Subject: Painting robot arm with protective cover

Hello,

We supply robot arms to builders of paint booths, who fit them into their own lines. We need a floor-standing six-axis painting arm with a protective cover, 300 a year. Overspray and loose hoses on the arms we sell now cost our customers too much cleaning time.

The arm carries a 15 kg spray tool at 2.09 m reach, measured to the wrist. It must return to a point within ±0.5 mm. It swings at least 80° to each side. The three main axes reach 100°/s, and the three wrist axes 250°/s all at once. The tool loads the wrist axes with up to 40, 30 and 10 N·m, from the elbow outward, and must be able to point 100° away from the forearm's line. At least six paint hoses of 14 mm run to the tool and must not hang in the spray. Please include a mount for the gun.

The booth holds solvent vapour (zone 1, IEC 60079). It has compressed air at 3.5 to 6.5 bar in 8 mm tube. The controller stands outside and gives 200 V three-phase, 5 kVA. If it runs away with the arm stretched at full speed and load, mechanical stops must still catch the three main axes (ISO 10218-1).

The base and its connections must fit 700 x 550 mm of floor, on M16 anchors. The arm may weigh 600 kg. Our tools fit a 116 mm flange with six M6 on a 102 mm circle and two 4 mm pins. One person must be able to change the cover in half an hour with the arm in place.

We can pay 28,000 euros for each arm with its cover, without the controller. You have a foundry and machine shop behind you. No single tool should cost more than 10,000 euros, and two fitters with a hoist must be able to build the arm.

Kind regards

# The design

**Design decisions**

**1. What the stretched arm weighs on its joints**

I estimate the moving masses as lower arm 103 kg, elbow and forearm 77 kg, wrist 18 kg and tool 15 kg.
- Shoulder, stretched level: (103 x 0.40 + 77 x 1.02 + 18 x 2.05 + 15 x 2.24) x 9.81 = about 1,870 N·m.
- Elbow: (77 x 0.20 + 18 x 1.23 + 15 x 1.42) x 9.81 = about 580 N·m.

These two figures size the main drives. Solvent vapour decides where motors and leads may lie.

**2. Two links, with the elbow motor at the elbow**

The shoulder stands 60 mm ahead of the turret axis. The lower arm is 820 mm long, and the wrist point lies 1,200 mm out from the elbow and 165 mm above it. Reach is 60 + 820 + √(1200² + 165²) = 2,091 mm.

A parallel link could move the 8 kg elbow motor down to the turret. That saves 8 x 0.82 x 9.81 = 64 N·m of 1,870, and adds a rod and its joints under the cover. I leave it out.

**3. Iron up to the elbow, aluminium beyond it**

The 600 kg limit leaves room for iron, which serves the price. Pedestal and rear box are grey iron. Turret and lower arm are ductile iron; the lower arm is a hollow casting with 12 mm walls. Elbow housing and forearm are A356, because their weight hangs on the shoulder. The forearm's 7 mm walls would weigh 2.6 times as much in iron.

**4. Main drives**

- **Turret and elbow:** the same 1.2 kW motor drives a spur pair and a hollow cycloidal reducer, 148:1 and 149:1 in all. Each gives 7.6 x 148 x 0.8 = 900 N·m. The hollow bore lets the leads rise inside.
- **Shoulder:** the 1.2 kW motor would give only 7.6 x 141 x 0.83 = 890 N·m here. A 3 kW motor on the axis gives 19 x 141 x 0.83 = 2,220 N·m. Its reducer is rated at 3,130 N·m.

At 3,000 rpm these axes turn at 121, 128 and 121°/s.

**5. A wrist that the hoses run through**

Hoses beside the wrist would hang in the spray, so they go through it. A wrist with one 90° joint would kink them. Three rolling axes, each slanted 55° to the next, bend them 55° at two knees and turn the tool up to 110° from the forearm. A 45° slant would stop at 90°.

The liners leave a 61 mm bore, and a guide plate has seven 16 mm holes. The hoses lie on the forearm's back and enter by a window.

Three 400 W motors sit at the elbow and drive 22 x 3.5 mm tube shafts. Motors and gearheads weigh 8 kg; at the wrist they would add about 85 N·m at the shoulder. The ratios are 69, 42 and 34:1, which gives 73, 45 and 35 N·m.

Through the gears the roll motor carries the roll moment less the bend moment, which comes to 40 + 30 = 70 N·m if both peak in opposite senses. A 12:1 gearhead like the other two would give it only 55, so it has a 16:1. The motor's peak would then put 36 x 16 / 12 = 48 N·m on a coupling that bears 42, so its amplifier in the controller must be set to hold it to 85% of that peak, or 41 N·m.

Each pinion has a sprung half that takes up its backlash. The bevel gears are shimmed to 0.05 mm a mesh. That leaves 0.05 / 62.5 rad, or 3 minutes, on the bend axis, and 7 minutes over the two meshes of the twist axis.

**6. Motors and leads in rooms under air pressure**

Flameproof motor cases would add weight at the elbow. Instead, air at about 0.2 bar crosses every room that holds a motor or motor lead. A differential pressure switch cuts the power when it falls. The booth's full 6.5 bar could burst a cover, so we supply a pressure unit with each arm, to be fitted in the booth's air line. Its regulator lets the air down to 0.2 bar, and its relief valve passes the whole flow if the regulator fails. Encoder and switch circuits are intrinsically safe and have their own leads.

The harness lies in a loose turn in the pedestal and rises through the turret reducer. A rigid duct then takes it into the lower arm on the shoulder axis. It twists by 135° a metre at most, on leads rated for 180°.

**7. Stops that fold once**

A hardened pin meets a 6 mm polyurethane buffer with a steel crush tube behind it. A buffer alone would have to take 730 J over 6 mm, which is 122 kN. The tube folds at an estimated 27 kN over 27 mm, also 730 J, and is then replaced. The turret's tubes are reached through a hatch in the pedestal.

**8. A jacket in sections**

Rigid covers cannot follow the joints. Antistatic polyester can, and a pleat at the waist pays out as the arm leans forward. Skirt, arm sleeve and forearm sleeve wrap round and close on hook-and-loop strips. Three press studs earth the cloth.

**Making**

At 300 a year, within the tooling limit, patterns suit the large parts and dies do not.
- **Castings:** sand cast, generally with 3 mm of machining stock and at least 1.2° of draft, then milled and painted.
- **Gears:** 42CrMo4, turned and hobbed, with induction-hardened teeth. The bevel teeth are milled. The wrist pinions are case-hardened 16MnCr5.
- **Wrist rings and plates:** 6061-T6, turned, then drilled on the mill.
- **Lids, tool plate, gun bracket, stop blocks:** laser cut; the bracket is also folded.
- **Wrist liners:** investment cast bronze, because they are bent tubes with exact ends.
- **Jacket:** cloth shaped over a last and trimmed at its seams; flat panels are cut from the roll.
- **Bought:** reducers, motors, gearheads, couplings, bearings, seals, purge valve, pressure unit, switches and connectors.

**Assembly and service**

1. Join turret, first reducer and stops, and set them on the pedestal. Bolt on the rear box, lay the harness in the pedestal and close its floor.
2. Fit the turret motor, then the shoulder reducer and motor.
3. Anchor the base, since the stretched arm would tip it. Hoist on the lower arm, then the elbow with its reducer and motor.
4. Build the forearm aside with shafts, gearheads and wrist motors, and bolt it on.
5. Build the wrist's rear section from the inner gears outward and fix it with eleven M5 screws, then add the bend housing and the tool flange. The bearing plate and pinions stay on the forearm when the wrist comes off.
6. Draw the leads on up the arm, and close the remaining lids on their gaskets.
7. Grease the reducers, test the purge and wrap the jacket.

The pedestal's foot, rear box, turret and lower arm have threads for lifting eyes.

**Check against the brief**

- **Reach 2.09 m:** met, 2,091 mm.
- **15 kg payload:** shoulder 1,870 of 2,220 N·m and elbow 580 of 900 N·m, on estimated masses; to be tested.
- **±0.5 mm:** to be tested.
- **Swing 80°:** met, 90° each way.
- **Main axes 100°/s:** the motors' top speed gives 121°/s at the slowest. Lifting the stretched arm at 100°/s takes 1,870 x 1.75 / 0.83 = 3.9 kW from the 3 kW motor for a moment; to be tested.
- **Wrist 250°/s together:** met. The twist motor follows all three axes: 750 / 6 x 33.6 = 4,200 of 5,000 rpm. The roll motor turns at 250 / 6 x 69 = 2,875 rpm.
- **Wrist moments 40, 30 and 10 N·m:** to be tested. The roll motor carries at most 40 + 30 = 70 of its 55 x 16 / 12 = 73 N·m, the bend motor 30 + 10 = 40 of 45 and the twist motor 10 of 35. On the roll axis that is only 3 N·m to spare on an estimated efficiency, so the roll drive's torque must still be measured.
- **Pointing 100°:** met, 110°.
- **Six 14 mm hoses:** there is room, with seven 16 mm holes. How they last while they bend and twist in the wrist is to be tested. Their clamps and their run past the elbow aren't in the model yet, and must be drawn so that no hose hangs in the spray.
- **Zone 1:** to be tested and certified, together with the pressure unit.
- **Air at 3.5 to 6.5 bar in 8 mm tube:** met at the arm, whose fittings take 8 mm tube and 10 bar and whose purge valve takes 7 bar. The pressure unit isn't in the model yet; its flow at 3.5 bar has to be worked out.
- **5 kVA:** to be tested on a spraying cycle. All six motors at rated power would give 6.6 kW. The cycle's draw has to be worked out first; where it passes 5 kVA, the controller must hold the accelerations down.
- **Runaway, stretched at full speed:** missed. On the turret, ½ x 280 x 2.09² = 610 J of the arm's motion, about ½ x 180 x 2.09² = 390 J of its gears' and rotor's, and 2,500 x 27 / 152 = 440 J from the motor exceed the tube's 730 J. The shoulder drive's peak alone, 5,500 / 0.152 = 36 kN, outpushes the folding tube's 27 kN. Limits in the controller are no help when the controller itself fails, so all three axes need bigger crush tubes and more room for them to fold in. On the turret, 1,440 J over 27 mm makes at least 53 kN. On the shoulder, (5,500 + 1,870) x 27 / 152 = 1,310 J from motor and weight and ½ x 250 x 2.23² = 620 J of the arm's motion make 71 kN before the rotor's share; even a solid 20 mm bar of the tubes' mild steel yields at 314 x 235 = 74 kN. The rotor's share, the elbow's force, and the pins, blocks and bolts to bear them all, have to be worked out. The model that follows doesn't have these bigger stops yet, and they hold up its release. The tube's force is itself untested, so one of each lot is crushed.
- **Floor 700 x 550 mm, M16 anchors:** met by the arm, 632 x 480 mm with six anchors; to be tested with the booth's plugs and hoses on.
- **600 kg:** met, 540 kg.
- **Tool flange:** met, 116 mm with six M6 on 102 mm and two 4 mm pins. The pins stand 60° apart on the same circle, which the buyer has yet to confirm.
- **Gun mount:** drawn, but its strength isn't shown. A tool moment of 30 N·m would put 30,000 / (72 x 3² / 6) = 278 N/mm² on the bracket's foot, of 355 at yield, so its fatigue has to be worked out.
- **Cover change in half an hour:** to be tested. Wrist sleeve and cuff slide on from the front, so the tool must come off for them.
- **Two fitters with a hoist:** to be tested on the first build.
- **Price and tooling limit:** not costed. Iron castings, one motor type for two main axes and another for all three wrist axes, and patterns instead of dies serve them. Quotes for the drives, the castings and the dearest pattern are needed before release.

Two more points stay open. The wrist axes have software limits only, so a runaway could wring the paint hoses; a limit that works without the controller has to be designed. The screws that locate the wrist liners bear on nothing and rely on thread lock; if that doesn't hold in a shaking test, they must be made longer to take lock nuts.

design.py (build123d, millimetres) builds the pieces and their assembly, and ends with product, the parts list, where each made piece names the folder of its shop programs. Part 1 of 5:

FILE: design.py
"""Six-axis paint robot, 15 kg at 2.09 m, with a hollow three-roll wrist, in a fabric overspray jacket."""

import math
from bisect import bisect
from collections import defaultdict
from functools import cache
from itertools import accumulate
from typing import NamedTuple

from build123d import *


# ---------------------------------------------------------------- axes and pose
SHOULDER_Z, SHOULDER_AHEAD = 560, 60  # axis 2 above the floor and ahead of axis 1
ARM_LENGTH = 820  # axis 2 to axis 3
FOREARM_LENGTH, FOREARM_RISE, FOREARM_Y = 1200, 165, -180  # the wrist point from axis 3
SLANT = 55  # between axes 4 and 5, and between 5 and 6
BEND_LENGTH, TOOL_LENGTH = 124, 136  # wrist point to axis 6, and on to the tool face
SWING, LEAN, DROOP = -25, 5.5, 47.5  # turret from straight ahead, lower arm back from upright, forearm below level
ROLL, BEND, TWIST = 45, 222, -100


def along(reach, angle):
    return reach * math.cos(math.radians(angle)), reach * math.sin(math.radians(angle))


def ahead(apex, turn=0):
    """The slanted axis that leaves a wrist apex toward the tool; x points to the inside of the bend."""
    return apex * Rot(0, SLANT, 0) * Rot(0, 0, turn)


def behind(apex, turn=0):
    """The axis that leaves a wrist apex toward the elbow."""
    return apex * Rot(180, 0, 0) * Rot(0, 0, turn)


TURRET = Rot(0, 0, SWING)
ARM = TURRET * Pos(-SHOULDER_AHEAD, 0, SHOULDER_Z) * Rot(0, LEAN, 0)
ELBOW = ARM * Pos(0, 0, ARM_LENGTH) * Rot(0, -DROOP - LEAN, 0)
WRIST = ELBOW * Plane((-FOREARM_LENGTH, FOREARM_Y, FOREARM_RISE), x_dir=(0, 0, -1), z_dir=(-1, 0, 0)).location
FOREARM = behind(WRIST)  # z runs from the wrist point to the elbow, x to the forearm's underside
APEX_1 = WRIST * Rot(0, 0, ROLL)
APEX_2 = ahead(APEX_1, BEND) * Pos(0, 0, BEND_LENGTH)
TOOL = ahead(APEX_2, TWIST)

# ---------------------------------------------------------------- shop standards and common features
PITCH = {3: 0.5, 4: 0.7, 5: 0.8, 6: 1, 8: 1.25, 10: 1.5, 12: 1.75, 16: 2, 32: 1.5, 9.728: 0.907, 13.157: 1.337}
PIPE_8, PIPE_4 = 9.728, 13.157  # Rp 1/8 and Rp 1/4
CLEAR = {3: 3.4, 4: 4.5, 5: 5.5, 6: 6.6, 8: 9, 10: 11, 12: 13.5, 16: 17.5}  # ISO 273
HEAD = {3: 5.5, 4: 7, 5: 8.5, 6: 10, 8: 13, 10: 16, 12: 18, 16: 24}  # ISO 4762
HEX_KEY = {3: 2.5, 4: 3, 5: 4, 6: 5, 8: 6, 10: 8, 12: 10, 16: 14}
STOCK, DRAFT, LEAD_IN = 3, 1.2, 0.6  # machining stock and draft of castings; chamfer of milled seats
PLAY, WIDE_PLAY = 0.02, 0.07  # off the radius of a pilot, and of a large one
GASKET, GASKET_GAP = 2, 1.6  # as cut, and as squeezed
CENTRE = [(0, 0)]


class Holes(NamedTuple):
    """Like holes at spots of a plane, from one height above it to another. Kinds: drill, tap, ream, jig (reamed in one), flat, plunge, sink, bore."""

    kind: str
    d: float
    spots: list
    start: float
    end: float
    plane: Plane = Plane.XY


def ring_of(pcd, count, first=0, centre=(0, 0)):
    return [(centre[0] + x, centre[1] + y) for x, y in (along(pcd / 2, first + 360 * k / count) for k in range(count))]


def grid_of(xs, ys):
    return [(x, y) for x in xs for y in ys]


def radial(angle, z, centre=(0, 0)):
    """A plane on an axis along z that looks outward."""
    return Plane((*centre, z), x_dir=(0, 0, 1), z_dir=(*along(1, angle), 0))


def zero_mark(r, angle, z, plane=Plane.XY):
    """Both links of each joint have such a hole; a two-pin gauge drops into the pair when the axis stands at zero"""
    return Holes("jig", 4, CENTRE, r + 0.5, r - 6, Plane(plane.location * radial(angle, z).location))


def earth_seat(plane):
    """A spot face that stays bare, and the thread, for a ring terminal."""
    return [Holes("flat", 24, CENTRE, STOCK, 0, plane), Holes("tap", 5, CENTRE, 0, -8.5, plane)]


def shifted(spots, by):
    return [(x + by[0], y + by[1], *rest) for x, y, *rest in spots]


def grown(circles, by):
    return [(x, y, r + by) for x, y, r in circles]


def corners(profile):
    """The (r, z) points of a turned outline; a third number breaks that corner by a chamfer."""
    points = []
    for before, here, after in zip(profile[-1:] + profile, profile, profile[1:] + profile[:1]):
        toward = lambda to: tuple(u + (v - u) * here[2] / math.dist(here[:2], to[:2]) for u, v in zip(here[:2], to[:2]))
        points += [toward(before), toward(after)] if len(here) > 2 else [here]
    return points


def half_section(profile, plane=Plane.XY):
    return Face(Wire.make_polygon([plane.from_local_coords((r, 0, z)) for r, z in corners(profile)]))


def turned(profile, plane=Plane.XY, mode=Mode.ADD):
    revolve(half_section(profile, plane), Axis(plane.origin, plane.z_dir), mode=mode)


def tube(inner, outer, z0, z1, edge=0):
    return [(r, z, edge) if edge and r else (r, z) for r, z in ((inner, z0), (outer, z0), (outer, z1), (inner, z1))]


def hole_profile(holes):
    r, depth = holes.d / 2, abs(holes.end - holes.start)
    pointed = lambda radius, deep: [(radius, deep), (0, deep + radius * math.tan(math.radians(20)))]
    if holes.kind == "tap":
        core = r - PITCH[holes.d] / 2
        return [(0, 0), (r, 0), (r, depth), (core, depth), *pointed(core, depth + 2 * PITCH[holes.d])]
    return {"drill": [(0, 0), (r, 0), *pointed(r, depth)],
            "ream": [(0, 0), (r, 0), (r, depth), (r - 0.1, depth), *pointed(r - 0.1, depth + 1)],
            "jig": [(0, 0), (r, 0), (r, depth), (0, depth + r * math.tan(math.radians(31)))],
            "flat": tube(0, r, 0, depth),
            "plunge": tube(0, r, 0, depth),
            "sink": [(0, 0), (r, 0), (0, r)],
            "bore": [(0, 0), (r + LEAD_IN, 0), (r, LEAD_IN), (r, depth), (0, depth)]}[holes.kind]


def cut(*sets):
    """Cuts sets of holes out of the piece that is being built."""
    for holes in sets:
        way = math.copysign(1, holes.end - holes.start)
        tool = Solid.revolve(half_section([(r, holes.start + way * z) for r, z in hole_profile(holes)]), 360, Axis.Z)
        add([holes.plane.location * Pos(x, y) * tool for x, y in holes.spots], mode=Mode.SUBTRACT)


def belt(circles, z=0):
    """The face inside a belt laid round circles (x, y, r)."""
    outermost = [max(circles, key=lambda c: c[0] * u + c[1] * v + c[2]) for u, v in (along(1, k + 0.5) for k in range(360))]
    touched = [c for c, before in zip(outermost, outermost[-1:] + outermost) if c != before]
    pairs = list(zip(touched, touched[1:] + touched[:1]))
    normals = [math.degrees(math.atan2(b[1] - a[1], b[0] - a[0]) - math.acos((a[2] - b[2]) / math.dist(a[:2], b[:2]))) for a, b in pairs]
    rim = lambda c, angle: Vector(c[0], c[1], z) + Vector(along(c[2], angle))
    edges = []
    for (a, b), arrive, leave in zip(pairs, normals[-1:] + normals, normals):
        edges += [Edge.make_three_point_arc(rim(a, arrive), rim(a, arrive + (leave - arrive) % 360 / 2), rim(a, leave)), Edge.make_line(rim(a, leave), rim(b, leave))]
    return Face(Wire(edges))


def rounded_box(x0, x1, y0, y1, r):
    return [(x, y, r) for x, y in grid_of((x0 + r, x1 - r), (y0 + r, y1 - r))]


def slope(height, angle=DRAFT):
    return abs(height) * math.tan(math.radians(angle))


def drafted(circles, z0, z1, angle=DRAFT, mode=Mode.ADD):
    """A cast block or boss that narrows from z0 to z1."""
    if len(circles) == 1:
        x, y, r = circles[0]
        turned([(0, z0), (r, z0), (r - slope(z1 - z0, angle), z1), (0, z1)], Plane((x, y, 0)), mode)
    else:
        face = belt(circles, z0)
        extrude(face if (face.normal_at().Z > 0) == (z1 > z0) else -face, abs(z1 - z0), taper=angle, mode=mode)


def block(x0, x1, y0, y1, z0, z1, mode=Mode.ADD):
    add(Solid.make_box(x1 - x0, y1 - y0, z1 - z0, Plane((x0, y0, z0))), mode=mode)


def faced(z0, z1, plane=Plane.XY):
    """Takes the stock off below z0 and above z1."""
    add(Solid.make_box(3000, 3000, z1 - z0, Plane((-1500, -1500, z0))).moved(plane.location), mode=Mode.INTERSECT)


def eased(rows, step):
    """Rows at even steps, on curves that pass through the given ones and never overshoot them."""
    steps = [math.hypot(b[0] - a[0], 0.7 * max(abs(v - u) for u, v in zip(a[1:5], b[1:5]))) for a, b in zip(rows, rows[1:])]
    rates = [[(v - u) / h for u, v in zip(a, b)] for a, b, h in zip(rows, rows[1:], steps)]
    slopes = [rates[0], *([2 * p * q / (p + q) if p * q > 0 else 0 for p, q in zip(a, b)] for a, b in zip(rates, rates[1:])), rates[-1]]
    marks, count, out = [0, *accumulate(steps)], round(sum(steps) / step), []
    for i in range(count + 1):
        k = min(bisect(marks, i * marks[-1] / count), len(steps)) - 1
        t, h = (i * marks[-1] / count - marks[k]) / steps[k], steps[k]
        out.append([(1 + 2 * t) * (1 - t) ** 2 * a + t * (1 - t) ** 2 * h * p + t * t * (3 - 2 * t) * b + t * t * (t - 1) * h * q
                    for a, b, p, q in zip(rows[k], rows[k + 1], slopes[k], slopes[k + 1])])
    return out


def cast_section(x, y0, y1, z0, z1, n, mid):
    """The outline of a cast link across x; both halves lean in from the parting at mid."""
    y, half, edges = (y0 + y1) / 2, (y1 - y0) / 2, []
    for high in (z1 - mid, z0 - mid):
        lean, turns = slope(high, 1.5), [k * math.pi / 400 for k in range(401)]
        rise = [math.sin(t) ** (2 / n) if 0 < k < 400 else 0 for k, t in enumerate(turns)]
        fine = [(x, y + (half - lean * r) * math.copysign(abs(math.cos(t)) ** (2 / n), math.cos(t)), mid + high * r) for t, r in zip(turns, rise)]
        run = [0, *accumulate(math.dist(a, b) for a, b in zip(fine, fine[1:]))]
        spots = [(bisect(run, s) - 1, s) for s in (run[-1] * k / 12 for k in range(1, 12))]
        between = [Vector(fine[i]) + (Vector(fine[i + 1]) - Vector(fine[i])) * ((s - run[i]) / (run[i + 1] - run[i])) for i, s in spots]
        ways = [Vector(0, -lean, way * high).normalized() * (run[-1] / 12) for way in (1, -1)]
        edges.append(Edge.make_spline([Vector(fine[0]), *between, Vector(fine[-1])], ways, parameters=list(range(13)), scale=False))
    return Wire(edges)


def cast_link(rows, mid, wall=0, plane=Plane.XY):
    """A smooth link along x through rows (x, y0, y1, z0, z1, fullness); with a wall, the room inside it."""
    rows = [(x, y0 + wall, y1 - wall, z0 + wall, z1 - wall, n) for x, y0, y1, z0, z1, n in rows]
    rows[0], rows[-1] = (rows[0][0] - 2 * wall, *rows[0][1:]), (rows[-1][0] + 2 * wall, *rows[-1][1:])
    return Solid.make_loft([plane * cast_section(*row, mid) for row in eased(rows, 40)])


class Spur(NamedTuple):
    """Involute teeth, 20 degrees, between two heights; a tooth stands on +x."""

    module: float
    teeth: int
    start: float
    end: float

    @property
    def radius(self):
        return self.module * self.teeth / 2

    @property
    def tip(self):
        return self.radius + self.module

    @property
    def backlash(self):
        return 0.06 * self.module


def half_tooth(r, pitch_r, thickness):
    """Half the angle of an involute tooth at radius r, in radians."""
    involute = lambda radius: math.tan(a := math.acos(min(1, pitch_r * math.cos(math.radians(20)) / radius))) - a
    return thickness / 2 / pitch_r + involute(pitch_r) - involute(r)


def cut_teeth(gear):
    root = gear.radius - 1.25 * gear.module
    foot = max(root, gear.radius * math.cos(math.radians(20)))
    flank = lambda r, side: Vector(*along(r, 180 / gear.teeth + side * (180 / gear.teeth - math.degrees(
        half_tooth(r, gear.radius, math.pi * gear.module / 2 - gear.backlash)))), gear.start)
    radii = (foot, (foot + gear.tip) / 2, gear.tip + 0.2)
    edges = [Edge.make_three_point_arc(*(flank(r, side) for r in radii)) for side in (1, -1)]
    edges += [Edge.make_line(flank(r, 1), flank(r, -1)) for r in (root, radii[-1])]
    edges += [Edge.make_line(flank(root, side), flank(foot, side)) for side in (1, -1) if foot > root]
    gap = Solid.extrude(Face(Wire(edges)), (0, 0, gear.end - gear.start))
    add([Rot(0, 0, 360 * k / gear.teeth) * gap for k in range(gear.teeth)], mode=Mode.SUBTRACT)


def meshed(wheel, pinion, wheel_angle, bearing):
    """The angle at which a pinion that stands toward bearing meshes with a wheel."""
    return bearing + 180 - (wheel_angle - bearing) * wheel.teeth / pinion.teeth + 180 / pinion.teeth


# ---------------------------------------------------------------- bought drives
class Reducer(NamedTuple):
    """A two-stage cycloidal reducer on its own angular-contact bearings. z runs from the output face toward the motor."""

    flange_d: float
    spigot_d: float
    neck_d: float
    output_d: float
    seat: float
    height: float
    thread: int
    case_pcd: float
    case_count: int
    output_pcd: float

    def case_spots(self, turn=0):
        return ring_of(self.case_pcd, self.case_count, turn + 180 / self.case_count)

    def block_spots(self, turn=0):
        """The two places of the case's bolt circle that a stop block takes."""
        return self.case_spots(turn)[::self.case_count - 1]

    def free_spots(self, stops):
        return [spot for spot in self.case_spots(stops[0]) if all(math.dist(spot, taken) > 1 for turn in stops for taken in self.block_spots(turn))]

    def output_spots(self, centre=(0, 0)):
        return ring_of(self.output_pcd, 12, 15, centre)

    def output_dowel(self, x=0):
        return [(x + self.output_pcd / 2, 0)]

    def case_dowel(self, turn=0):
        return [along(self.case_pcd / 2, turn)]

    @property
    def head_z(self):
        """The case's bolts are sunk, so that the stop pin passes over them."""
        return FLANGE_Z + (15 if self is LARGE else 10)

    @property
    def nose(self):
        return self.height + (20 if self is LARGE else 17)


LARGE = Reducer(328, 284, 272, 245, 75, 110, 12, 304, 16, 205)  # axes 1 and 2
SMALL = Reducer(250, 200, 198, 175, 60, 75, 10, 228, 12, 140)  # axis 3
REDUCERS = LARGE, LARGE, SMALL
FLANGE_Z, OUTPUT_SUNK = 35, 5  # the case flange's underside; the output's pilot in its link
DOWEL_D, DOWEL_L, DOWEL_DEEP = 10, 20, 11  # one clocks each case and each output
DIAMOND_D, DIAMOND_ANGLE, DIAMOND_W = 9.9, 60, 8  # its diamond head bears along the bolt circle only, and leaves the centring to the spigot
SLEEVE_D, GEAR_PILOT_D, GEAR_SPOTS = 100, 72, ring_of(86, 6)
TUBE_D, TUBE_BORE, TUBE_L = 62, 52, 124
GREASE_WAY_D, GREASE_WAY = 8, (0, LARGE.output_pcd / 2)  # through the output of reducer 1, past its cranks and discs
KEYS = {14: (5, 2), 22: (6, 2.5), 35: (10, 3)}  # DIN 6885: width, and height above the shaft


class Motor(NamedTuple):
    """An AC servo motor with brake and absolute encoder. The flange's face is z = 0; the shaft points to -z."""

    square: float
    pcd: float
    thread: int
    spigot_d: float
    flange: float
    body: float
    length: float
    encoder_d: float
    shaft_d: float
    shaft: float
    plug_d: float

    def spots(self, centre=(0, 0), turn=0):
        return ring_of(self.pcd, 4, 45 + turn, centre)

    @property
    def sockets(self):
        """The mouths of the keyed sockets: one for phases, brake and thermal protector, one for the encoder."""
        x, z = (0, self.length + 10) if self is MOTOR_400 else (self.encoder_d / 2 + 16, (self.body + self.length) / 2)
        return (x, ENCODER_PLUG_D / 2 + 2, z), (x, -self.plug_d / 2 - 2, z)


MOTOR_3000 = Motor(180, 200, 12, 114.3, 18, 165, 208, 100, 35, 58, 32)
MOTOR_1200 = Motor(130, 145, 8, 110, 12, 142, 180, 80, 22, 45, 22)
MOTOR_400 = Motor(60, 70, 5, 50, 8, 105, 132, 46, 14, 30, 16)
ENCODER_PLUG_D = 14
GEARHEAD_L, GEARHEAD_PILOT_D, GEARHEAD_SHAFT, GEARHEAD_TURN = 75, MOTOR_400.spigot_d, 35, 45  # its front flange is the motor's, turned so that a driver passes


def race(r, z, size=4):
    """The track between two rings that turn in each other."""
    return [(r, z - size), (r + size, z), (r, z + size)]


def keyway_size(shaft_d):
    width, high = KEYS[shaft_d]
    return width, shaft_d / 2 + high + 0.3


def keyway(shaft_d, z0, z1):
    width, reach = keyway_size(shaft_d)
    block(0, reach, -width / 2, width / 2, z0, z1, Mode.SUBTRACT)


def key(shaft_d, z0, z1):
    width, high = KEYS[shaft_d]
    block(0, shaft_d / 2 + high, 0.01 - width / 2, width / 2 - 0.01, z0, z1)


def reducer_case(size):
    inside = size.output_d / 2 + 0.04
    with BuildPart() as case:
        turned([(inside, 8), (size.neck_d / 2, 8, 2), (size.neck_d / 2, FLANGE_Z), (size.flange_d / 2, FLANGE_Z, 1), (size.flange_d / 2, size.seat, 1),
                (size.spigot_d / 2 - PLAY, size.seat), (size.spigot_d / 2 - PLAY, size.height, 1), (inside, size.height),
                *race(inside, size.height - 14)[::-1], *race(inside, 22)[::-1]])
        cut(Holes("flat", CLEAR[size.thread], size.case_spots(), FLANGE_Z, size.seat), Holes("flat", HEAD[size.thread] + 0.5, size.case_spots(), FLANGE_Z, size.head_z),
            Holes("flat", DOWEL_D, size.case_dowel(), size.seat, size.seat - DOWEL_DEEP))
    return case.part


def reducer_output(size, hollow):
    r, bore, pocket = size.output_d / 2 - PLAY, (TUBE_D + 1) / 2 * hollow, (SLEEVE_D if hollow else 56) / 2 + 0.04
    floor = size.height - 45
    with BuildPart() as carrier:
        turned([(bore, 0), (r, 0, 1), *race(r, 22), *race(r, size.height - 14), (r, size.height), (pocket, size.height),
                *race(pocket, floor + 20, 3)[::-1], (pocket, floor), *[(bore + 1, floor)] * hollow, (bore, floor - 3 * hollow)])  # a lead-in for the tube's seal
        cut(Holes("tap", size.thread, size.output_spots(), 0, 24), Holes("flat", DOWEL_D, size.output_dowel(), 0, DOWEL_DEEP))
    return carrier.part


def reducer_sleeve(size):
    r, floor = SLEEVE_D / 2, size.height - 45
    with BuildPart() as sleeve:
        turned([(TUBE_D / 2 + 2, floor + 1), (r, floor + 1), *race(r, floor + 20, 3), (r, size.nose), (GEAR_PILOT_D / 2 - PLAY, size.nose),
                (GEAR_PILOT_D / 2 - PLAY, size.nose + 5, 0.5), (TUBE_D / 2 + 2, size.nose + 5)])
        cut(Holes("tap", 6, GEAR_SPOTS, size.nose, size.nose - 16))
    return sleeve.part


def make_turret_reducer_case():
    return reducer_case(LARGE)


def make_turret_reducer_output():
    with BuildPart() as carrier:
        add(reducer_output(LARGE, True))
        cut(Holes("flat", GREASE_WAY_D, [GREASE_WAY], 0, LARGE.height))
    return carrier.part


def make_turret_reducer_input():
    return reducer_sleeve(LARGE)


def make_shoulder_reducer_case():
    return reducer_case(LARGE)


def make_shoulder_reducer_output():
    return reducer_output(LARGE, False)


def make_shoulder_reducer_input():
    floor, top, bore = LARGE.height - 45, LARGE.height + 15, MOTOR_3000.shaft_d  # it ends 2 short of the rotor's shoulder
    with BuildPart() as gear:
        turned([(0, floor + 1), (28, floor + 1), *race(28, floor + 20, 3), (28, top), (bore / 2, top, 1), (bore / 2, floor + 10), (0, floor + 10)])
        keyway(bore, floor + 10, top)
    return gear.part


def make_elbow_reducer_case():
    return reducer_case(SMALL)


def make_elbow_reducer_output():
    return reducer_output(SMALL, True)


def make_elbow_reducer_input():
    return reducer_sleeve(SMALL)


def rotor_outline(size, gap):
    """Journals, magnet stack and brake disc."""
    r, stack, brake = size.shaft_d / 2 + 2 + gap, 0.26 * size.square + 10 * gap, round(0.72 * size.body)
    return [(r, -4), (r, 22 - gap), (stack, 22 - gap), (stack, brake + gap), (r, brake + gap), (r, brake + 12 - gap), (stack + 6, brake + 12 - gap),
            (stack + 6, brake + 16 + gap), (r, brake + 16 + gap), (r, size.body + 10 + gap), (0, size.body + 10 + gap)]


def motor_case(size):
    corner, flats = size.pcd / 2 + 1.25 * size.thread, size.square / 2 - 1
    with BuildPart() as case:
        with BuildSketch():
            Rectangle(size.square, size.square)
            Circle(corner, mode=Mode.INTERSECT)
        extrude(amount=size.flange)
        with BuildSketch():  # stator and brake
            RegularPolygon(flats, 8, major_radius=False, rotation=22.5)
        extrude(amount=size.body)
        turned([(0, size.body), (size.encoder_d / 2, size.body), (size.encoder_d / 2, size.length, 3), (0, size.length)])
        turned([(0, -4), (size.spigot_d / 2 - PLAY, -4, 0.5), (size.spigot_d / 2 - PLAY, 0), (0, 0)])
        for mouth, d in zip(size.sockets, (size.plug_d, ENCODER_PLUG_D)):
            turned(tube(0, d / 2, -25, 0), Plane(mouth, z_dir=(1, 0, 0) if mouth[0] else (0, 0, 1)))
        turned([(0, -4), *rotor_outline(size, 0.04)], mode=Mode.SUBTRACT)
        cut(Holes("flat", CLEAR[size.thread], size.spots(), 0, size.flange))
    return case.part


def motor_rotor(size):
    with BuildPart() as rotor:
        turned([(0, -size.shaft), (size.shaft_d / 2 - 0.01, -size.shaft, 0.5), (size.shaft_d / 2 - 0.01, -8), (size.shaft_d / 2 + 2, -8), *rotor_outline(size, 0)[1:]])
        key(size.shaft_d, 2 - size.shaft, -11)
    return rotor.part


def make_main_motor():
    return motor_case(MOTOR_1200)


def make_main_rotor():
    return motor_rotor(MOTOR_1200)


def make_shoulder_motor():
    return motor_case(MOTOR_3000)


def make_shoulder_rotor():
    return motor_rotor(MOTOR_3000)


def make_wrist_motor():
    return motor_case(MOTOR_400)


def make_wrist_rotor():
    return motor_rotor(MOTOR_400)


def carrier_outline(gap):
    return [(8.5 + gap, -3), (8.5 + gap, 16 - gap), (20 + gap, 16 - gap), (20 + gap, 38 + gap)]


def sun_outline(gap):
    return [(12 + gap, 38.04), *race(12 + gap, 52, 2), (12 + gap, GEARHEAD_L - 8.5)]


def make_gearhead_case():
    half, pilot = MOTOR_400.square / 2, MOTOR_400.spigot_d / 2
    with BuildPart() as case:
        turned([(0, -3), (GEARHEAD_PILOT_D / 2 - PLAY, -3, 0.5), (GEARHEAD_PILOT_D / 2 - PLAY, 0), (half - 0.2, 0), (half - 0.2, GEARHEAD_L), (0, GEARHEAD_L)])
        extrude(belt(rounded_box(-half, half, -half, half, 5), GEARHEAD_L - 18), 18)
        extrude(Rot(0, 0, GEARHEAD_TURN) * belt(rounded_box(-half, half, -half, half, 6)), MOTOR_400.flange)
        turned([(0, -3), *carrier_outline(0.04), *sun_outline(0.04), (pilot, GEARHEAD_L - 5), (pilot, GEARHEAD_L), (0, GEARHEAD_L)], mode=Mode.SUBTRACT)
        cut(Holes("flat", CLEAR[5], MOTOR_400.spots(turn=GEARHEAD_TURN), 0, MOTOR_400.flange), Holes("tap", 5, MOTOR_400.spots(), GEARHEAD_L, GEARHEAD_L - 11))
    return case.part


def make_gearhead_output():
    r = MOTOR_400.shaft_d / 2 - 0.01
    with BuildPart() as carrier:
        turned([(0, -GEARHEAD_SHAFT), (r, -GEARHEAD_SHAFT, 0.5), (r, -3), *carrier_outline(0), (6.04, 38), (6.04, 22), (0, 22)])
        key(MOTOR_400.shaft_d, 2 - GEARHEAD_SHAFT, -8)
    return carrier.part


def make_gearhead_input():
    bore, top = MOTOR_400.shaft_d, GEARHEAD_L - 8.5
    with BuildPart() as sun:
        turned([(0, 22.04), (6, 22.04), (6, 38.04), *sun_outline(0), (bore / 2, top, 0.5), (bore / 2, 43), (0, 43)])
        keyway(bore, 43, top)
    return sun.part


# ---------------------------------------------------------------- standard parts
@cache
def make_cap_screw(d, length):
    with BuildPart() as screw:
        turned([(0, -length), (d / 2, -length, 0.4), (d / 2, 0), (HEAD[d] / 2, 0), (HEAD[d] / 2, d, d / 10), (0, d)])
        with BuildSketch(Plane.XY.offset(d)):
            RegularPolygon(HEX_KEY[d] / 2, 6, major_radius=False)
        extrude(amount=-0.55 * d, mode=Mode.SUBTRACT)
    return screw.part


def make_sunk_screw():
    with BuildPart() as screw:  # ISO 10642 M5x14
        turned([(0, -14), (2.5, -14, 0.5), (2.5, -3.1), (5.6, 0), (0, 0)])
        with BuildSketch():
            RegularPolygon(1.5, 6, major_radius=False)
        extrude(amount=-2.2, mode=Mode.SUBTRACT)
    return screw.part


def make_set_screw(d):
    with BuildPart() as screw:  # ISO 4026, 8 long
        turned([(0, -8), (d / 2, -8, 1), (d / 2, 0), (0, 0)])
        with BuildSketch():
            RegularPolygon(d / 4, 6, major_radius=False)
        extrude(amount=-3, mode=Mode.SUBTRACT)
    return screw.part


@cache
def make_dowel(d, length):
    with BuildPart() as pin:
        turned(tube(0, d / 2, 0, length, d / 10))
    return pin.part


@cache
def make_diamond_pin():
    shank = DOWEL_D / 2 + 0.007  # m6
    long, short = DIAMOND_W / 2 / math.tan(math.radians(DIAMOND_ANGLE / 2)), DIAMOND_W / 2
    with BuildPart() as pin:
        turned([(0, DOWEL_L / 2), (DIAMOND_D / 2, DOWEL_L / 2), (DIAMOND_D / 2, DOWEL_L, LEAD_IN), (0, DOWEL_L)])
        with BuildSketch():
            Polygon((short, 0), (0, long), (-short, 0), (0, -long), align=None)
        extrude(amount=DOWEL_L, mode=Mode.INTERSECT)
        turned([(0, 0), (shank, 0, 1), (shank, DOWEL_L / 2), (0, DOWEL_L / 2)])
    return pin.part


@cache
def make_spring_pin(d, length):
    with BuildPart() as pin:  # ISO 8752
        turned(tube(0.3 * d, d / 2, -length / 2, length / 2, d / 20))
        block(0, d, -d / 20, d / 20, -length, length, Mode.SUBTRACT)
    return pin.part


def make_floor_washer():
    with BuildPart() as washer:  # ISO 7089 M16
        turned(tube(8.5, 15, 0, 3))
    return washer.part


def make_e_clip():
    with BuildPart() as clip:  # DIN 6799, 8
        turned(tube(4, 8, 0, 1))
        block(0, 9, -3.4, 3.4, 0, 1, Mode.SUBTRACT)
    return clip.part


def make_buffer():
    return turned_piece([(0, -BUFFER_STUD), (3, -BUFFER_STUD, 0.6), (3, 0), (BUFFER_D / 2, 0), (BUFFER_D / 2, BUFFER_H, 1.5), (0, BUFFER_H)])


def make_dog_screw(length):
    with BuildPart() as screw:  # ISO 4028 M8, standing on its tip
        turned([(0, 0), (DOG_POINT_D / 2, 0, 0.4), (DOG_POINT_D / 2, DOG_POINT_L), (4, DOG_POINT_L, 0.7), (4, length), (0, length)])
        with BuildSketch(Plane.XY.offset(length)):
            RegularPolygon(2, 6, major_radius=False)
        extrude(amount=-5, mode=Mode.SUBTRACT)
    return screw.part


def make_grease_plug():
    with BuildPart() as plug:  # DIN 906 R 1/8
        turned(tube(0, PIPE_8 / 2, -8, 0, 0.5))
        with BuildSketch():
            RegularPolygon(2.5, 6, major_radius=False)
        extrude(amount=-4, mode=Mode.SUBTRACT)
    return plug.part


def fitting(thread, deep, flats, hexagon, top, bore):
    """A part that screws in on a hexagon at z = 0."""
    with BuildPart() as part:
        turned([(0, -deep), (thread / 2, -deep, 0.4), (thread / 2, 0), (0, 0)])
        with BuildSketch():
            RegularPolygon(flats / 2, 6, major_radius=False)
        extrude(amount=hexagon)
        if top:
            turned([(0, hexagon), (top[0][0], hexagon), *top, (0, top[-1][1])])
        cut(bore)
    return part.part


def make_grease_nipple():
    return fitting(PIPE_4, 7, 14, 4, [(3, 7), (2.3, 9), (3.25, 11), (2, 13)], Holes("flat", 2, CENTRE, -7, 13))


def make_air_inlet():
    return fitting(PIPE_4, 8, 17, 8, [(8, 20), (6.5, 20), (6.5, INLET_H)], Holes("flat", 8, CENTRE, -8, INLET_H))


def make_motor_gland():
    with BuildPart() as gland:
        add(fitting(32, 7, 36, 7, [(17, 22), (14, 25)], Holes("flat", CONDUIT_D + 2, CENTRE, -7, 25)))
        turned(GLAND_SEAL, mode=Mode.SUBTRACT)
    return gland.part


def make_gland_seal():
    return turned_piece(GLAND_SEAL)


def make_pilot_union():
    return fitting(UNION_D, UNION_L, 19, 5, [(7, 10)], Holes("flat", 8, CENTRE, -UNION_L, 10))


def make_nut(d, flats, height):
    with BuildPart() as nut:
        with BuildSketch():
            RegularPolygon(flats / 2, 6, major_radius=False)
            Circle(d / 2, mode=Mode.SUBTRACT)
        extrude(amount=height)
    return nut.part


def make_harness_clip():
    with BuildPart() as clip:
        block(-8, CLIP_REACH, -CLIP_W / 2, CLIP_W / 2, 0, CLIP_T)
        turned(tube(CLIP_D / 2, CLIP_RISE + 1, -CLIP_W / 2 - 1, CLIP_W / 2 + 1), Plane((CLIP_REACH, 0, CLIP_RISE), z_dir=(0, 1, 0)))
        cut(Holes("flat", CLEAR[6], CENTRE, 0, CLIP_T))
    return clip.part


def make_clip_post():
    return fitting(6, POST_STUD, 13, POST_H, None, Holes("tap", 6, CENTRE, POST_H, POST_H - 12))


def make_plate_standoff():
    return fitting(5, 8, 8, PLATE_LIFT, None, Holes("tap", 5, CENTRE, PLATE_LIFT, PLATE_LIFT - 10))


def make_board_standoff():
    return fitting(3, 6, 5.5, BOARD_LIFT, None, Holes("tap", 3, CENTRE, BOARD_LIFT, BOARD_LIFT - 7))


def make_earth_lug():
    with BuildPart() as lug:  # ring terminal M5, its barrel bent upright
        extrude(belt([(0, 0, 4.75), (LUG_BARREL_X, 0, 3)]), 1, (0, 0, 1))
        turned(tube(0, 2.75, 0, LUG_BARREL_H), Plane((LUG_BARREL_X, 0, 0)))
        cut(Holes("flat", 5.3, CENTRE, 0, 1))
    return lug.part


def make_jacket_snap():
    """A patch of silvered webbing, the press stud that it is sold with, and the socket on the lead are one piece"""
    return turned_piece([(0, 0), (PATCH_R, 0), (PATCH_R, 1.5), (5, 1.5), (5, 2), (SNAP_R, 2), (SNAP_R, 2 * SNAP_Z - 2, 1), (0, 2 * SNAP_Z - 2)])


# ---------------------------------------------------------------- hard stops of axes 1 to 3
# Some degrees beyond each end of the range a hardened pin meets a polyurethane buffer, which takes a knock at teaching speed. In a runaway the mild steel
# tube behind it folds up: 27 kN over 27 of stroke, 730 J, with a peak of 36 kN. Folded, it is 27 across in its 30 channel; it is then renewed.
# At the controller's limits, with gears, rotor, 15 kg and the fall over the stroke, axis 1 brings 680 J at most, axis 2 560 J and axis 3 280 J.
# A runaway that breaks those limits brings 1,440 J on axis 1 and at least 1,930 J on axis 2. These tubes can't catch it; bigger stops are still to be worked out.
STOPS_1, STOPS_2, STOPS_3 = (123.75, 56.25), (25, 295), (-229, 71)  # the blocks' bearings on each case
BUFFER_D, BUFFER_H, BUFFER_STUD, BUFFER_Z = 20, 6, 6, 10
CRUSH_L, CRUSH_BORE, CRUSH_END, CRUSH_STUD, CRUSH_RELIEF = 47, 16.5, 3, 10, 2.5
STOP_REACH = CRUSH_L + CRUSH_END + BUFFER_H
CRUSH_TUBE = [(0, -CRUSH_STUD), (4, -CRUSH_STUD, 0.9), (4, -CRUSH_RELIEF), (3.1, -CRUSH_RELIEF), (3.1, 0), (BUFFER_D / 2, 0, 0.4), (BUFFER_D / 2, CRUSH_L, 0.2),
              (CRUSH_BORE / 2, CRUSH_L), (CRUSH_BORE / 2, CRUSH_END), (0, CRUSH_END)]
CRUSH_CAP = [(0, -4), (CRUSH_BORE / 2 - 0.03, -4, 0.5), (CRUSH_BORE / 2 - 0.03, 0), (BUFFER_D / 2, 0), (BUFFER_D / 2, CRUSH_END, 0.3), (0, CRUSH_END)]
CRUSH_CAP_TAP = Holes("tap", 6, CENTRE, CRUSH_END, -6)
STOP_T, STOP_SUNK, STOP_PIN_D, STOP_HEAD_D, STOP_PIN_SUNK, STOP_PIN_H = 25, 12, 25, 28, 36, 28
SHEAR_SUNK = 6  # a sleeve round each bolt stands so deep in the block, and in the case's counterbore; it bears 46 kN of shear, against 33
STOP_SHANK_R = STOP_PIN_D / 2 + 0.02  # pressed into its reamed hole, down to the head
STOP_PIN = [(0, 1 - STOP_PIN_SUNK), (STOP_SHANK_R, 1 - STOP_PIN_SUNK, 1), (STOP_SHANK_R, 0), (STOP_HEAD_D / 2, 0), (STOP_HEAD_D / 2, STOP_PIN_H, 1.5), (0, STOP_PIN_H)]
STOP_SIZES = {LARGE: (28, 35), SMALL: (26, 41)}  # width, and the angle from the block's middle to the crush tube's


def stop_bolt_holes(size):
    spots, head = size.block_spots(), HEAD[size.thread]
    return [Holes("flat", head + 1, spots, 0, STOP_SUNK), Holes("flat", head + 0.5, spots, STOP_T, STOP_T - SHEAR_SUNK), Holes("drill", CLEAR[size.thread], spots, STOP_T, STOP_SUNK - 1)]


def stop_sleeve_profile(size):
    return tube(CLEAR[size.thread] / 2, HEAD[size.thread] / 2 + 0.25 - PLAY, 0, SHEAR_SUNK + size.head_z - FLANGE_Z - 0.3, 0.4)


def buffer_taps(size):
    """The crush tube lies along a tangent to the pin's path."""
    r, angle = size.case_pcd / 2, STOP_SIZES[size][1]
    tangents = [Plane((*along(r, side * angle), BUFFER_Z), x_dir=(0, 0, 1), z_dir=(*along(1, side * (angle + 90)), 0)) for side in (1, -1)]
    return [Holes("tap", 8, CENTRE, 0, -CRUSH_STUD - 2, tangent.offset(-STOP_REACH / 2)) for tangent in tangents]


def stop_blank(size):
    width, angle = STOP_SIZES[size]
    with BuildPart() as blank:
        revolve(half_section(tube((size.case_pcd - width) / 2, (size.case_pcd + width) / 2, 0, STOP_T), Plane.XY.rotated((0, 0, -angle))), Axis.Z, 2 * angle)
        for seat in buffer_taps(size):
            split(bisect_by=seat.plane, keep=Keep.BOTTOM)
    return blank.part


def stop_block(size):
    with BuildPart() as stop:
        add(stop_blank(size))
        cut(*stop_bolt_holes(size), *buffer_taps(size))
    return stop.part


def make_stop_pin():
    return turned_piece(STOP_PIN)


def make_crush_tube():
    return turned_piece(CRUSH_TUBE)


def make_crush_cap():
    return turned_piece(CRUSH_CAP, CRUSH_CAP_TAP)


def make_large_stop_sleeve():
    return turned_piece(stop_sleeve_profile(LARGE))


def make_small_stop_sleeve():
    return turned_piece(stop_sleeve_profile(SMALL))


def make_large_stop_block():
    return stop_block(LARGE)


def make_small_stop_block():
    return stop_block(SMALL)


# ---------------------------------------------------------------- rubber inserts that grip the leads and part the purged rooms
TUBE_LEADS = {  # x and y on the turret, and diameter
    "motor 1": (17, -9, 10), "encoder 1": (22, 1, 5), "air in": (9, -18, 8), "motor 2": (-4, -17, 13), "encoder 2": (-15, -15, 5),
    "motor 3": (-9, 0, 10), "encoder 3": (-14, 9, 5), "motor 4": (10, 2, 7), "encoder 4": (3, 6, 5), "motor 5": (-5, 10, 7), "encoder 5": (4, 13, 5),
    "motor 6": (13, 11, 7), "encoder 6": (9, 19, 5), "earth": (-10, 17, 4), "air out": (-1, 20, 8)}
DUCT_LEADS = {"motor 2": (-4, 372), "encoder 2": (-15, 369), "air on": (9, 371.5)}  # x and z on their way through the upright
BUNDLE_Y = 7  # the middle of the leads that go on to the lower arm
ARM_LEADS = {**{name: (x, y - BUNDLE_Y, d) for name, (x, y, d) in list(TUBE_LEADS.items())[5:]}, "air on": (2, -13, 8)}
ELBOW_LEADS = [at for name, at in ARM_LEADS.items() if name not in ("earth", "air out")]
ELBOW_LEADS_TURN = 8.5  # the bundle arrives there untwisted
WINDOW_LEADS_TURN = -48  # as the loop in the cellar lays the bundle
INSERT_D, INSERT_T, INSERT_SUNK = 56, 12, 6.5  # its seat in the tube's end, on a shoulder
CLAMP_T, CLAMP_PCD = 4, 78
CLAMP_SPOTS = ring_of(CLAMP_PCD, 2)
CLIP_D, CLIP_W, CLIP_T, CLIP_REACH, CLIP_RISE, POST_H, POST_STUD = 38, 15, 1.6, 34, 21, 50, 10


def sealing_insert(d, leads):
    return flat_piece(d, INSERT_T, *((lead_d, [(x, y)]) for x, y, lead_d in leads))


def make_tube_insert():
    return sealing_insert(INSERT_D + 2, TUBE_LEADS.values())


def make_insert_clamp():
    return flat_piece([(0, 0, INSERT_D / 2 + 2.5), *((x, y, 7) for x, y in CLAMP_SPOTS)], CLAMP_T, (CLEAR[5], CLAMP_SPOTS), window=TUBE_BORE)


def make_elbow_insert():
    """Takes the twist off the plugs; its open holes are the air's way back."""
    return sealing_insert(INSERT_D + 2, ELBOW_LEADS + [(x, y, 5) for x, y in ring_of(46, 6)])


def make_duct_insert():
    return sealing_insert(HARNESS_DUCT_D + 2, ARM_LEADS.values())


def make_switch_grommet():
    return sealing_insert(SWITCH_LEAD_HOLE + 0.4, [(0, 0, 5)])


# ---------------------------------------------------------------- pedestal
FOOT_L, FOOT_W, FOOT_T = 536, 480, 30
PEDESTAL_R, PEDESTAL_H, WELL_R = 198, 222, 170
DECK_Z0, DECK_Z1, CELLAR_R = 126, 156, 160  # the deck that carries reducer 1, and the cable room under it
BOSS_X, BOSS_W, BOSS_H = 192, 276, 212  # the face for the rear box
RIB_ANGLES, RIB_W, RIB_H = (62, 146, 214, 298), 22, 186
FLOOR_SPOTS = grid_of((-156, 80, 166), (-214, 214))
LIFTING_SPOTS = grid_of((-235, 235), (-214, 214))  # for four M16 eye bolts, by which the robot is craned
STOP_PIN_1 = (0, -LARGE.case_pcd / 2)
BOX_SPOTS, BOX_DOWELS = grid_of((-112, 112), (45, 175)), [(-71, 150), (71, 30)]
WINDOW, WINDOW_D, VALVE_WINDOW, VALVE_WINDOW_D = (0, 70), 64, (-110, 100), 22
SWITCH_WINDOW, AIR_WINDOW, AIR_WINDOW_D = (-38, 112), (50, 40), 16  # the switches' leads and the purge air have ways of their own into the cellar
GLIDE_D, GLIDE_T = 2 * CELLAR_R - 6, 5  # the harness glides on this sheet, on the floor cover
# A pad on the far side has axis 1's grease inlet, and a hatch to which the turret brings either crush tube
HATCH_Y, HATCH_PAD_W, HATCH_PAD_Z0, HATCH_PAD_Z1, HATCH_T = 200, 120, 122, 200, 4
HATCH = Plane((0, HATCH_Y, DECK_Z1 + 17), x_dir=(-1, 0, 0), z_dir=(0, 1, 0))
HATCH_OPENING, HATCH_SPOTS, HATCH_DEEP = rounded_box(-38, 38, -15, 15, 10), [(-49, 0), (49, 0)], 38
INLET_Z = (DECK_Z0 + DECK_Z1 - OUTPUT_SUNK) / 2
FLOOR_COVER_D, FLOOR_COVER_T, FLOOR_COVER_Z, FLOOR_COVER_SPOTS = 368, 4, 14, ring_of(346, 16, 11.25)
SWITCH_AT, SWITCH_Y = (168, 183), 132  # on the boss's near side
SWITCH_SPOTS, SWITCH_LEAD, SWITCH_LEAD_HOLE = [(-9, -8), (9, 8)], (-SWITCH_Y - 14, SWITCH_AT[1]), 7
REDUCER_1_Z = DECK_Z1 - OUTPUT_SUNK
PEDESTAL_HOLES = [
    Holes("bore", FLOOR_COVER_D + 2, CENTRE, 0, FLOOR_COVER_Z),
    Holes("tap", 6, FLOOR_COVER_SPOTS, FLOOR_COVER_Z, FLOOR_COVER_Z + 13),
    Holes("flat", 22, LARGE.output_spots(), DECK_Z0 - 1, DECK_Z0 + 1),
    Holes("bore", LARGE.output_d, CENTRE, DECK_Z1, REDUCER_1_Z),
    Holes("bore", 80, CENTRE, REDUCER_1_Z, DECK_Z0 - 1),
    Holes("drill", CLEAR[12], LARGE.output_spots(), REDUCER_1_Z, DECK_Z0),
    Holes("ream", DOWEL_D, LARGE.output_dowel(), REDUCER_1_Z, REDUCER_1_Z - DOWEL_DEEP),
    Holes("ream", STOP_PIN_D, [STOP_PIN_1], DECK_Z1, DECK_Z1 - STOP_PIN_SUNK),
    Holes("tap", 16, LIFTING_SPOTS, 0, FOOT_T + 4),
    Holes("flat", 34, FLOOR_SPOTS, FOOT_T + 4, FOOT_T - 1),
    Holes("drill", 18, FLOOR_SPOTS, 0, FOOT_T),
    Holes("ream", 12, [(-235, -150), (-235, 150)], 0, FOOT_T + 1),
    Holes("bore", WINDOW_D, [WINDOW], BOSS_X, CELLAR_R - 10, Plane.YZ),
    Holes("drill", VALVE_WINDOW_D, [VALVE_WINDOW], BOSS_X, 98, Plane.YZ),
    Holes("drill", VALVE_WINDOW_D, [SWITCH_WINDOW], BOSS_X, CELLAR_R - 18, Plane.YZ),
    Holes("drill", AIR_WINDOW_D, [AIR_WINDOW], BOSS_X, CELLAR_R - 18, Plane.YZ),
    Holes("drill", GREASE_WAY_D + 2, [GREASE_WAY], REDUCER_1_Z, INLET_Z - 4),
    Holes("tap", PIPE_4, [(0, INLET_Z)], -HATCH_Y, 12 - HATCH_Y, Plane.XZ),
    Holes("drill", GREASE_WAY_D, [(0, INLET_Z)], -HATCH_Y, -GREASE_WAY[1], Plane.XZ),
    Holes("tap", 6, HATCH_SPOTS, 0, -14, HATCH),
    Holes("tap", 16, BOX_SPOTS, BOSS_X, BOSS_X - 32, Plane.YZ),
    Holes("ream", 10, BOX_DOWELS, BOSS_X, BOSS_X - 18, Plane.YZ),
    Holes("flat", 46, [SWITCH_AT], SWITCH_Y + 8, SWITCH_Y, Plane.XZ),
    Holes("tap", 4, shifted(SWITCH_SPOTS, SWITCH_AT), SWITCH_Y, SWITCH_Y - 8, Plane.XZ)]
DECK_FACE = Holes("flat", 2 * (WELL_R - STOCK), CENTRE, DECK_Z1 + STOCK, DECK_Z1)
PEDESTAL_MARK = zero_mark(PEDESTAL_R - 3, 90, PEDESTAL_H - 12)


def pedestal_form():
    top_r = PEDESTAL_R - slope(PEDESTAL_H - FOOT_T)
    with BuildPart() as form:
        drafted(rounded_box(-FOOT_L / 2, FOOT_L / 2, -FOOT_W / 2, FOOT_W / 2, 24), -STOCK, FOOT_T, 3)
        fillet(form.edges().group_by(Axis.Z)[-1], 4)
        drafted(rounded_box(BOSS_X + STOCK, FOOT_L, -BOX_W / 2 - 4, BOX_W / 2 + 4, 5), FOOT_T + 1, -STOCK - 1, mode=Mode.SUBTRACT)
        turned([(0, -STOCK), (PEDESTAL_R + 7, -STOCK), (PEDESTAL_R + 6, FOOT_T), (PEDESTAL_R + 2, FOOT_T + 2), (PEDESTAL_R, FOOT_T + 6), (top_r, PEDESTAL_H, 3), (0, PEDESTAL_H)])
        drafted(rounded_box(60, BOSS_X + STOCK + slope(BOSS_H), -BOSS_W / 2, BOSS_W / 2, 8), -STOCK, BOSS_H)
        for angle in RIB_ANGLES:
            drafted([(*along(r, angle), RIB_W / 2) for r in (PEDESTAL_R - 14, PEDESTAL_R + 2)], FOOT_T - 5, RIB_H, 1.8)
        drafted(rounded_box(-HATCH_PAD_W / 2, HATCH_PAD_W / 2, WELL_R - 10, HATCH_Y + STOCK + slope(HATCH_PAD_Z1 - FOOT_T), 8), FOOT_T - 5, HATCH_PAD_Z1)
        drafted([(0, 0, WELL_R + 2)], PEDESTAL_H, DECK_Z1 + STOCK, 2, Mode.SUBTRACT)
    return form.part


def pedestal_core():
    with BuildPart() as core:
        turned([(0, -STOCK), (CELLAR_R, -STOCK), (CELLAR_R - 3, DECK_Z0, 6), (0, DECK_Z0)])
        drafted([(*STOP_PIN_1, STOP_PIN_D + 1)], DECK_Z0, DECK_Z0 - 20, 3, Mode.SUBTRACT)
    return core.part


def make_pedestal():
    with BuildPart() as pedestal:
        add(pedestal_form())
        add(pedestal_core(), mode=Mode.SUBTRACT)
        faced(0, PEDESTAL_H)
        block(BOSS_X, FOOT_L, -BOX_W / 2 - 6, BOX_W / 2 + 6, 0, PEDESTAL_H, Mode.SUBTRACT)
        block(-HATCH_PAD_W, HATCH_PAD_W, HATCH_Y, FOOT_W, HATCH_PAD_Z0, PEDESTAL_H, Mode.SUBTRACT)
        extrude(HATCH * belt(HATCH_OPENING), HATCH_DEEP, -HATCH.z_dir, mode=Mode.SUBTRACT)
        cut(DECK_FACE, *PEDESTAL_HOLES, PEDESTAL_MARK)
    return pedestal.part


def flat_piece(outline, thickness, *holes, window=None):
    """A piece cut from sheet: a disc of that diameter, or a belt round circles."""
    shape = lambda given: belt(given) if isinstance(given, list) else Face(Wire.make_circle(given / 2))
    with BuildPart() as piece:
        extrude(shape(outline), thickness, (0, 0, 1))
        if window:
            extrude(shape(window), thickness, (0, 0, 1), mode=Mode.SUBTRACT)
        cut(*(Holes("flat", d, spots, 0, thickness) for d, spots in holes))
    return piece.part

def make_floor_cover():
    return flat_piece(FLOOR_COVER_D, FLOOR_COVER_T, (CLEAR[6], FLOOR_COVER_SPOTS))


def make_cellar_liner():
    return flat_piece(GLIDE_D, GLIDE_T)


def make_stop_hatch():
    return flat_piece(rounded_box(-56, 56, -22, 22, 6), HATCH_T, (CLEAR[6], HATCH_SPOTS))


def make_floor_gasket():
    return flat_piece(FLOOR_COVER_D, GASKET, (CLEAR[6], FLOOR_COVER_SPOTS), window=2 * CELLAR_R + 2)


# ---------------------------------------------------------------- rear box: x across, y up, z rearward from the pedestal
BOX_W, BOX_H, BOX_L, BOX_FLOOR, LID_T = 364, 222, 154, 18, 6
BOX = Plane.YZ.offset(BOSS_X).location
LUG_L, LUG_W, LUG_H = 52, 40, 21  # on the front corners
LUG_XS = [side * (BOX_W / 2 - LUG_W / 2 - 6) for side in (-1, 1)]
LUG_HOLES = Holes("tap", 12, grid_of(LUG_XS, [LUG_L / 2]), -BOX_H - LUG_H, -BOX_H, Plane.XZ)  # for the eye bolts that lift the box alone
TERMINAL_ROOM, VALVE_ROOM = rounded_box(-54, 161, 21, 201, 14), rounded_box(-161, -88, 21, 201, 14)
TERMINAL_LID, VALVE_LID = rounded_box(-70.5, 178, 4, 218, 10), rounded_box(-178, -71.5, 4, 218, 10)
TERMINAL_LID_SPOTS = grid_of((-60, 54, 167), (13, 209)) + grid_of((-62, 169), (111,))
VALVE_LID_SPOTS = grid_of((-167, -82), (13, 209)) + grid_of((-169, -80), (111,))
PLATE_LIFT, PLATE_T, PLATE_SPOTS = 40, 4, grid_of((62, 144), (66, 152))
TERMINAL_PLATE = rounded_box(54, 154, 26, 196, 6)
TERMINAL_W, TERMINAL_H, TERMINAL_FOOT = 30, 34, 10
POWER_WAYS, SIGNAL_WAYS = [4] * 8 + [6.4] * 5 + [8] * 2, [3.5] * 20  # the widths of each strip's double-deck terminals
POWER_FEET, SIGNAL_FEET = (grid_of([0], [side * (sum(ways) + TERMINAL_FOOT) / 2 for side in (-1, 1)]) for ways in (POWER_WAYS, SIGNAL_WAYS))
# The power strip has 65 of room toward the connector and 43 toward the harness; the intrinsically safe strip lies crosswise, 50 from it.
TERMINALS_AT, SIGNAL_TERMINALS_AT = (84, 76), (102, 181)
TERMINAL_TAPS = shifted(POWER_FEET, TERMINALS_AT) + shifted([spot[::-1] for spot in SIGNAL_FEET], SIGNAL_TERMINALS_AT)
BOARD_L, BOARD_W, BOARD_T, BOARD_LIFT, BOARD_AT = 84, 60, 1.6, 12, (0, 158)
BOARD_SPOTS, BOARD_PLUG_X = grid_of((-37, 37), (-25, 25)), 36
HOLDER_PEGS = [(-33.2, -4), (-33.2, 16), (13.3, -16), (13.3, 4)]  # of the two AA cell holders
BOX_SIDE = 180  # cables and purge air enter by a milled band on the far wall, so that the lid comes off free
BOX_SEAT, INLET_AT, PILOT_INLET_AT = rounded_box(BOX_SIDE, BOX_W, 22, 210, 10), (126, 136), (-104, 129)
INLET_H, INLET_WALL, UNION_D, UNION_L, HOSE_GRIP = 23, 20, 16, 28, 17  # a fitting stands on each side of the wall, a union in the lid; each collet takes so much hose
BOX_EARTH, LID_EARTH, LUG_BARREL_X, LUG_BARREL_H = (38, 114), (-30, 170), 8, 12
# The harness leaves the box through a bush with a bell mouth, which lines both iron windows; a clamped insert in it takes all pull and twist off the terminals.
BUSH_D, BUSH_T, BUSH_L, BUSH_R = 88, 8, 64, WINDOW_D / 2 - 0.15
BUSH_SHOULDER = BUSH_T - INSERT_T + 0.5
WINDOW_BUSH = [(TUBE_BORE / 2, 20 - BUSH_L), (TUBE_BORE / 2 + 1, 9 - BUSH_L), (BUSH_R - 2.5, -BUSH_L, 1.5), (BUSH_R, -BUSH_L, 0.6), (BUSH_R, 0), (BUSH_D / 2, 0, 0.5),
               (BUSH_D / 2, BUSH_T, 0.5), (INSERT_D / 2, BUSH_T, 0.5), (INSERT_D / 2, BUSH_SHOULDER), (TUBE_BORE / 2, BUSH_SHOULDER)]
WINDOW_BUSH_HOLES = Holes("drill", CLEAR[5], CLAMP_SPOTS, BUSH_T, -0.5)
BUSH_SEAT, GROMMET_SPOTS = Holes("flat", BUSH_D + 1, [WINDOW], BOX_FLOOR + 5, BOX_FLOOR - 1), ring_of(12, 3, 10, SWITCH_WINDOW)
VALVE_AT, VALVE_SPOTS, VALVE_OUTLETS, VALVE_H = (-124, 76), [(-16, 0), (16, 0)], [(0, -20), (0, 20)], 48
SENSOR_AT, SENSOR_SPOTS, SENSOR_H = (-124, 160), [(-12, 0), (12, 0)], 36
PILOT_PORT = (-14, -20)  # on the valve
LID_Z = BOX_L + GASKET_GAP


class Receptacle(NamedTuple):
    """A keyed box receptacle to MIL-DTL-5015, on a square flange."""

    at: tuple
    flange: float
    hole_pitch: float
    thread: int
    shell_d: float
    panel_d: float

    def spots(self, centre=(0, 0)):
        return shifted(grid_of(*[(-self.hole_pitch / 2, self.hole_pitch / 2)] * 2), centre)


POWER, SIGNAL, RECEPTACLE_T = Receptacle((70, 80), 70, 55.6, 4, 63.5, 56), Receptacle((172, 120), 50.8, 39.7, 3, 44.5, 42), 4  # shell sizes 40 and 28
BOX_HOLES = [
    Holes("bore", WINDOW_D, [WINDOW], 0, BOX_FLOOR + 2),
    Holes("drill", VALVE_WINDOW_D, [VALVE_WINDOW], 0, BOX_FLOOR + 2),
    Holes("drill", CLEAR[16], BOX_SPOTS, 0, BOX_FLOOR + 2),
    Holes("ream", 10, BOX_DOWELS, 0, 13),
    Holes("flat", 28, BOX_SPOTS, BOX_FLOOR + 2, BOX_FLOOR - 1),
    Holes("flat", 14, PLATE_SPOTS + shifted(BOARD_SPOTS, BOARD_AT), BOX_FLOOR + 2, BOX_FLOOR - 1),
    Holes("tap", 5, PLATE_SPOTS, BOX_FLOOR - 1, BOX_FLOOR - 11),
    Holes("tap", 3, shifted(BOARD_SPOTS, BOARD_AT), BOX_FLOOR - 1, BOX_FLOOR - 9),
    Holes("tap", 6, TERMINAL_LID_SPOTS + VALVE_LID_SPOTS, BOX_L, BOX_L - 15),
    Holes("flat", 28, [BOX_EARTH], BOX_FLOOR + 2, BOX_FLOOR - 1),
    Holes("tap", 5, [BOX_EARTH], BOX_FLOOR - 1, BOX_FLOOR - 12),
    Holes("tap", 5, ring_of(CLAMP_PCD, 2, WINDOW_LEADS_TURN, WINDOW), BOX_FLOOR - 1, BOX_FLOOR - 12),
    Holes("drill", AIR_WINDOW_D, [AIR_WINDOW], 0, BOX_FLOOR + 2),
    Holes("drill", SWITCH_LEAD_HOLE, [SWITCH_LEAD, *GROMMET_SPOTS], 0, BOX_FLOOR + 2)]
FAR_WALL_HOLES = [
    Holes("tap", PIPE_4, [INLET_AT], BOX_SIDE, BOX_SIDE - 23, Plane.YZ),
    *(holes for plug in (POWER, SIGNAL) for holes in (
        Holes("drill", plug.panel_d, [plug.at], BOX_SIDE, BOX_SIDE - 25, Plane.YZ),
        Holes("tap", plug.thread, plug.spots(plug.at), BOX_SIDE, BOX_SIDE - 10, Plane.YZ)))]


def rear_box_form():
    with BuildPart() as form:
        drafted(rounded_box(-BOX_W / 2, BOX_W / 2 + STOCK, 0, BOX_H, 10), -STOCK, BOX_L + STOCK)
        for x in LUG_XS:
            drafted(rounded_box(x - LUG_W / 2, x + LUG_W / 2, BOX_H - 20, BOX_H + LUG_H, 8), -STOCK, LUG_L, 3)
        for room in (TERMINAL_ROOM, VALVE_ROOM):
            drafted(room, BOX_L + STOCK, BOX_FLOOR + 1, mode=Mode.SUBTRACT)
        fillet(form.edges().filter_by_position(Axis.Z, BOX_FLOOR, BOX_FLOOR + 2), 4)
    return form.part


def make_rear_box():
    with BuildPart() as box:
        add(rear_box_form())
        faced(0, BOX_L)
        extrude(belt(BOX_SEAT), BOX_L, (0, 0, 1), mode=Mode.SUBTRACT)
        cut(BUSH_SEAT, *BOX_HOLES, *FAR_WALL_HOLES, LUG_HOLES)
    return box.part


def make_terminal_lid():
    return flat_piece(TERMINAL_LID, LID_T, (CLEAR[6], TERMINAL_LID_SPOTS), (5, [LID_EARTH]))


def make_terminal_gasket():
    return flat_piece(TERMINAL_LID, GASKET, (CLEAR[6], TERMINAL_LID_SPOTS), window=TERMINAL_ROOM)


def make_valve_lid():
    return flat_piece(VALVE_LID, LID_T, (CLEAR[6], VALVE_LID_SPOTS), (17, shifted(VALVE_OUTLETS, VALVE_AT)), (UNION_D + 0.5, [PILOT_INLET_AT]),
                      (9, [SENSOR_AT]), (CLEAR[6], shifted(VALVE_SPOTS, VALVE_AT) + shifted(SENSOR_SPOTS, SENSOR_AT)))


def make_valve_gasket():
    return flat_piece(VALVE_LID, GASKET, (CLEAR[6], VALVE_LID_SPOTS), window=VALVE_ROOM)


def make_window_bush():
    return turned_piece(WINDOW_BUSH, WINDOW_BUSH_HOLES)


def make_terminal_plate():
    return flat_piece(TERMINAL_PLATE, PLATE_T, (CLEAR[5], PLATE_SPOTS), (4, TERMINAL_TAPS))


def make_receptacle(plug):
    with BuildPart() as receptacle:
        extrude(belt(rounded_box(*(-plug.flange / 2, plug.flange / 2) * 2, 5)), RECEPTACLE_T, (0, 0, 1))
        turned([(0, -16), (plug.panel_d / 2 - 0.5, -16, 1), (plug.panel_d / 2 - 0.5, 0), (plug.shell_d / 2, 0), (plug.shell_d / 2, 24, 1), (0, 24)])
        cut(Holes("flat", plug.shell_d - 7, CENTRE, 24, 8), Holes("flat", CLEAR[plug.thread], plug.spots(), 0, RECEPTACLE_T))
    return receptacle.part
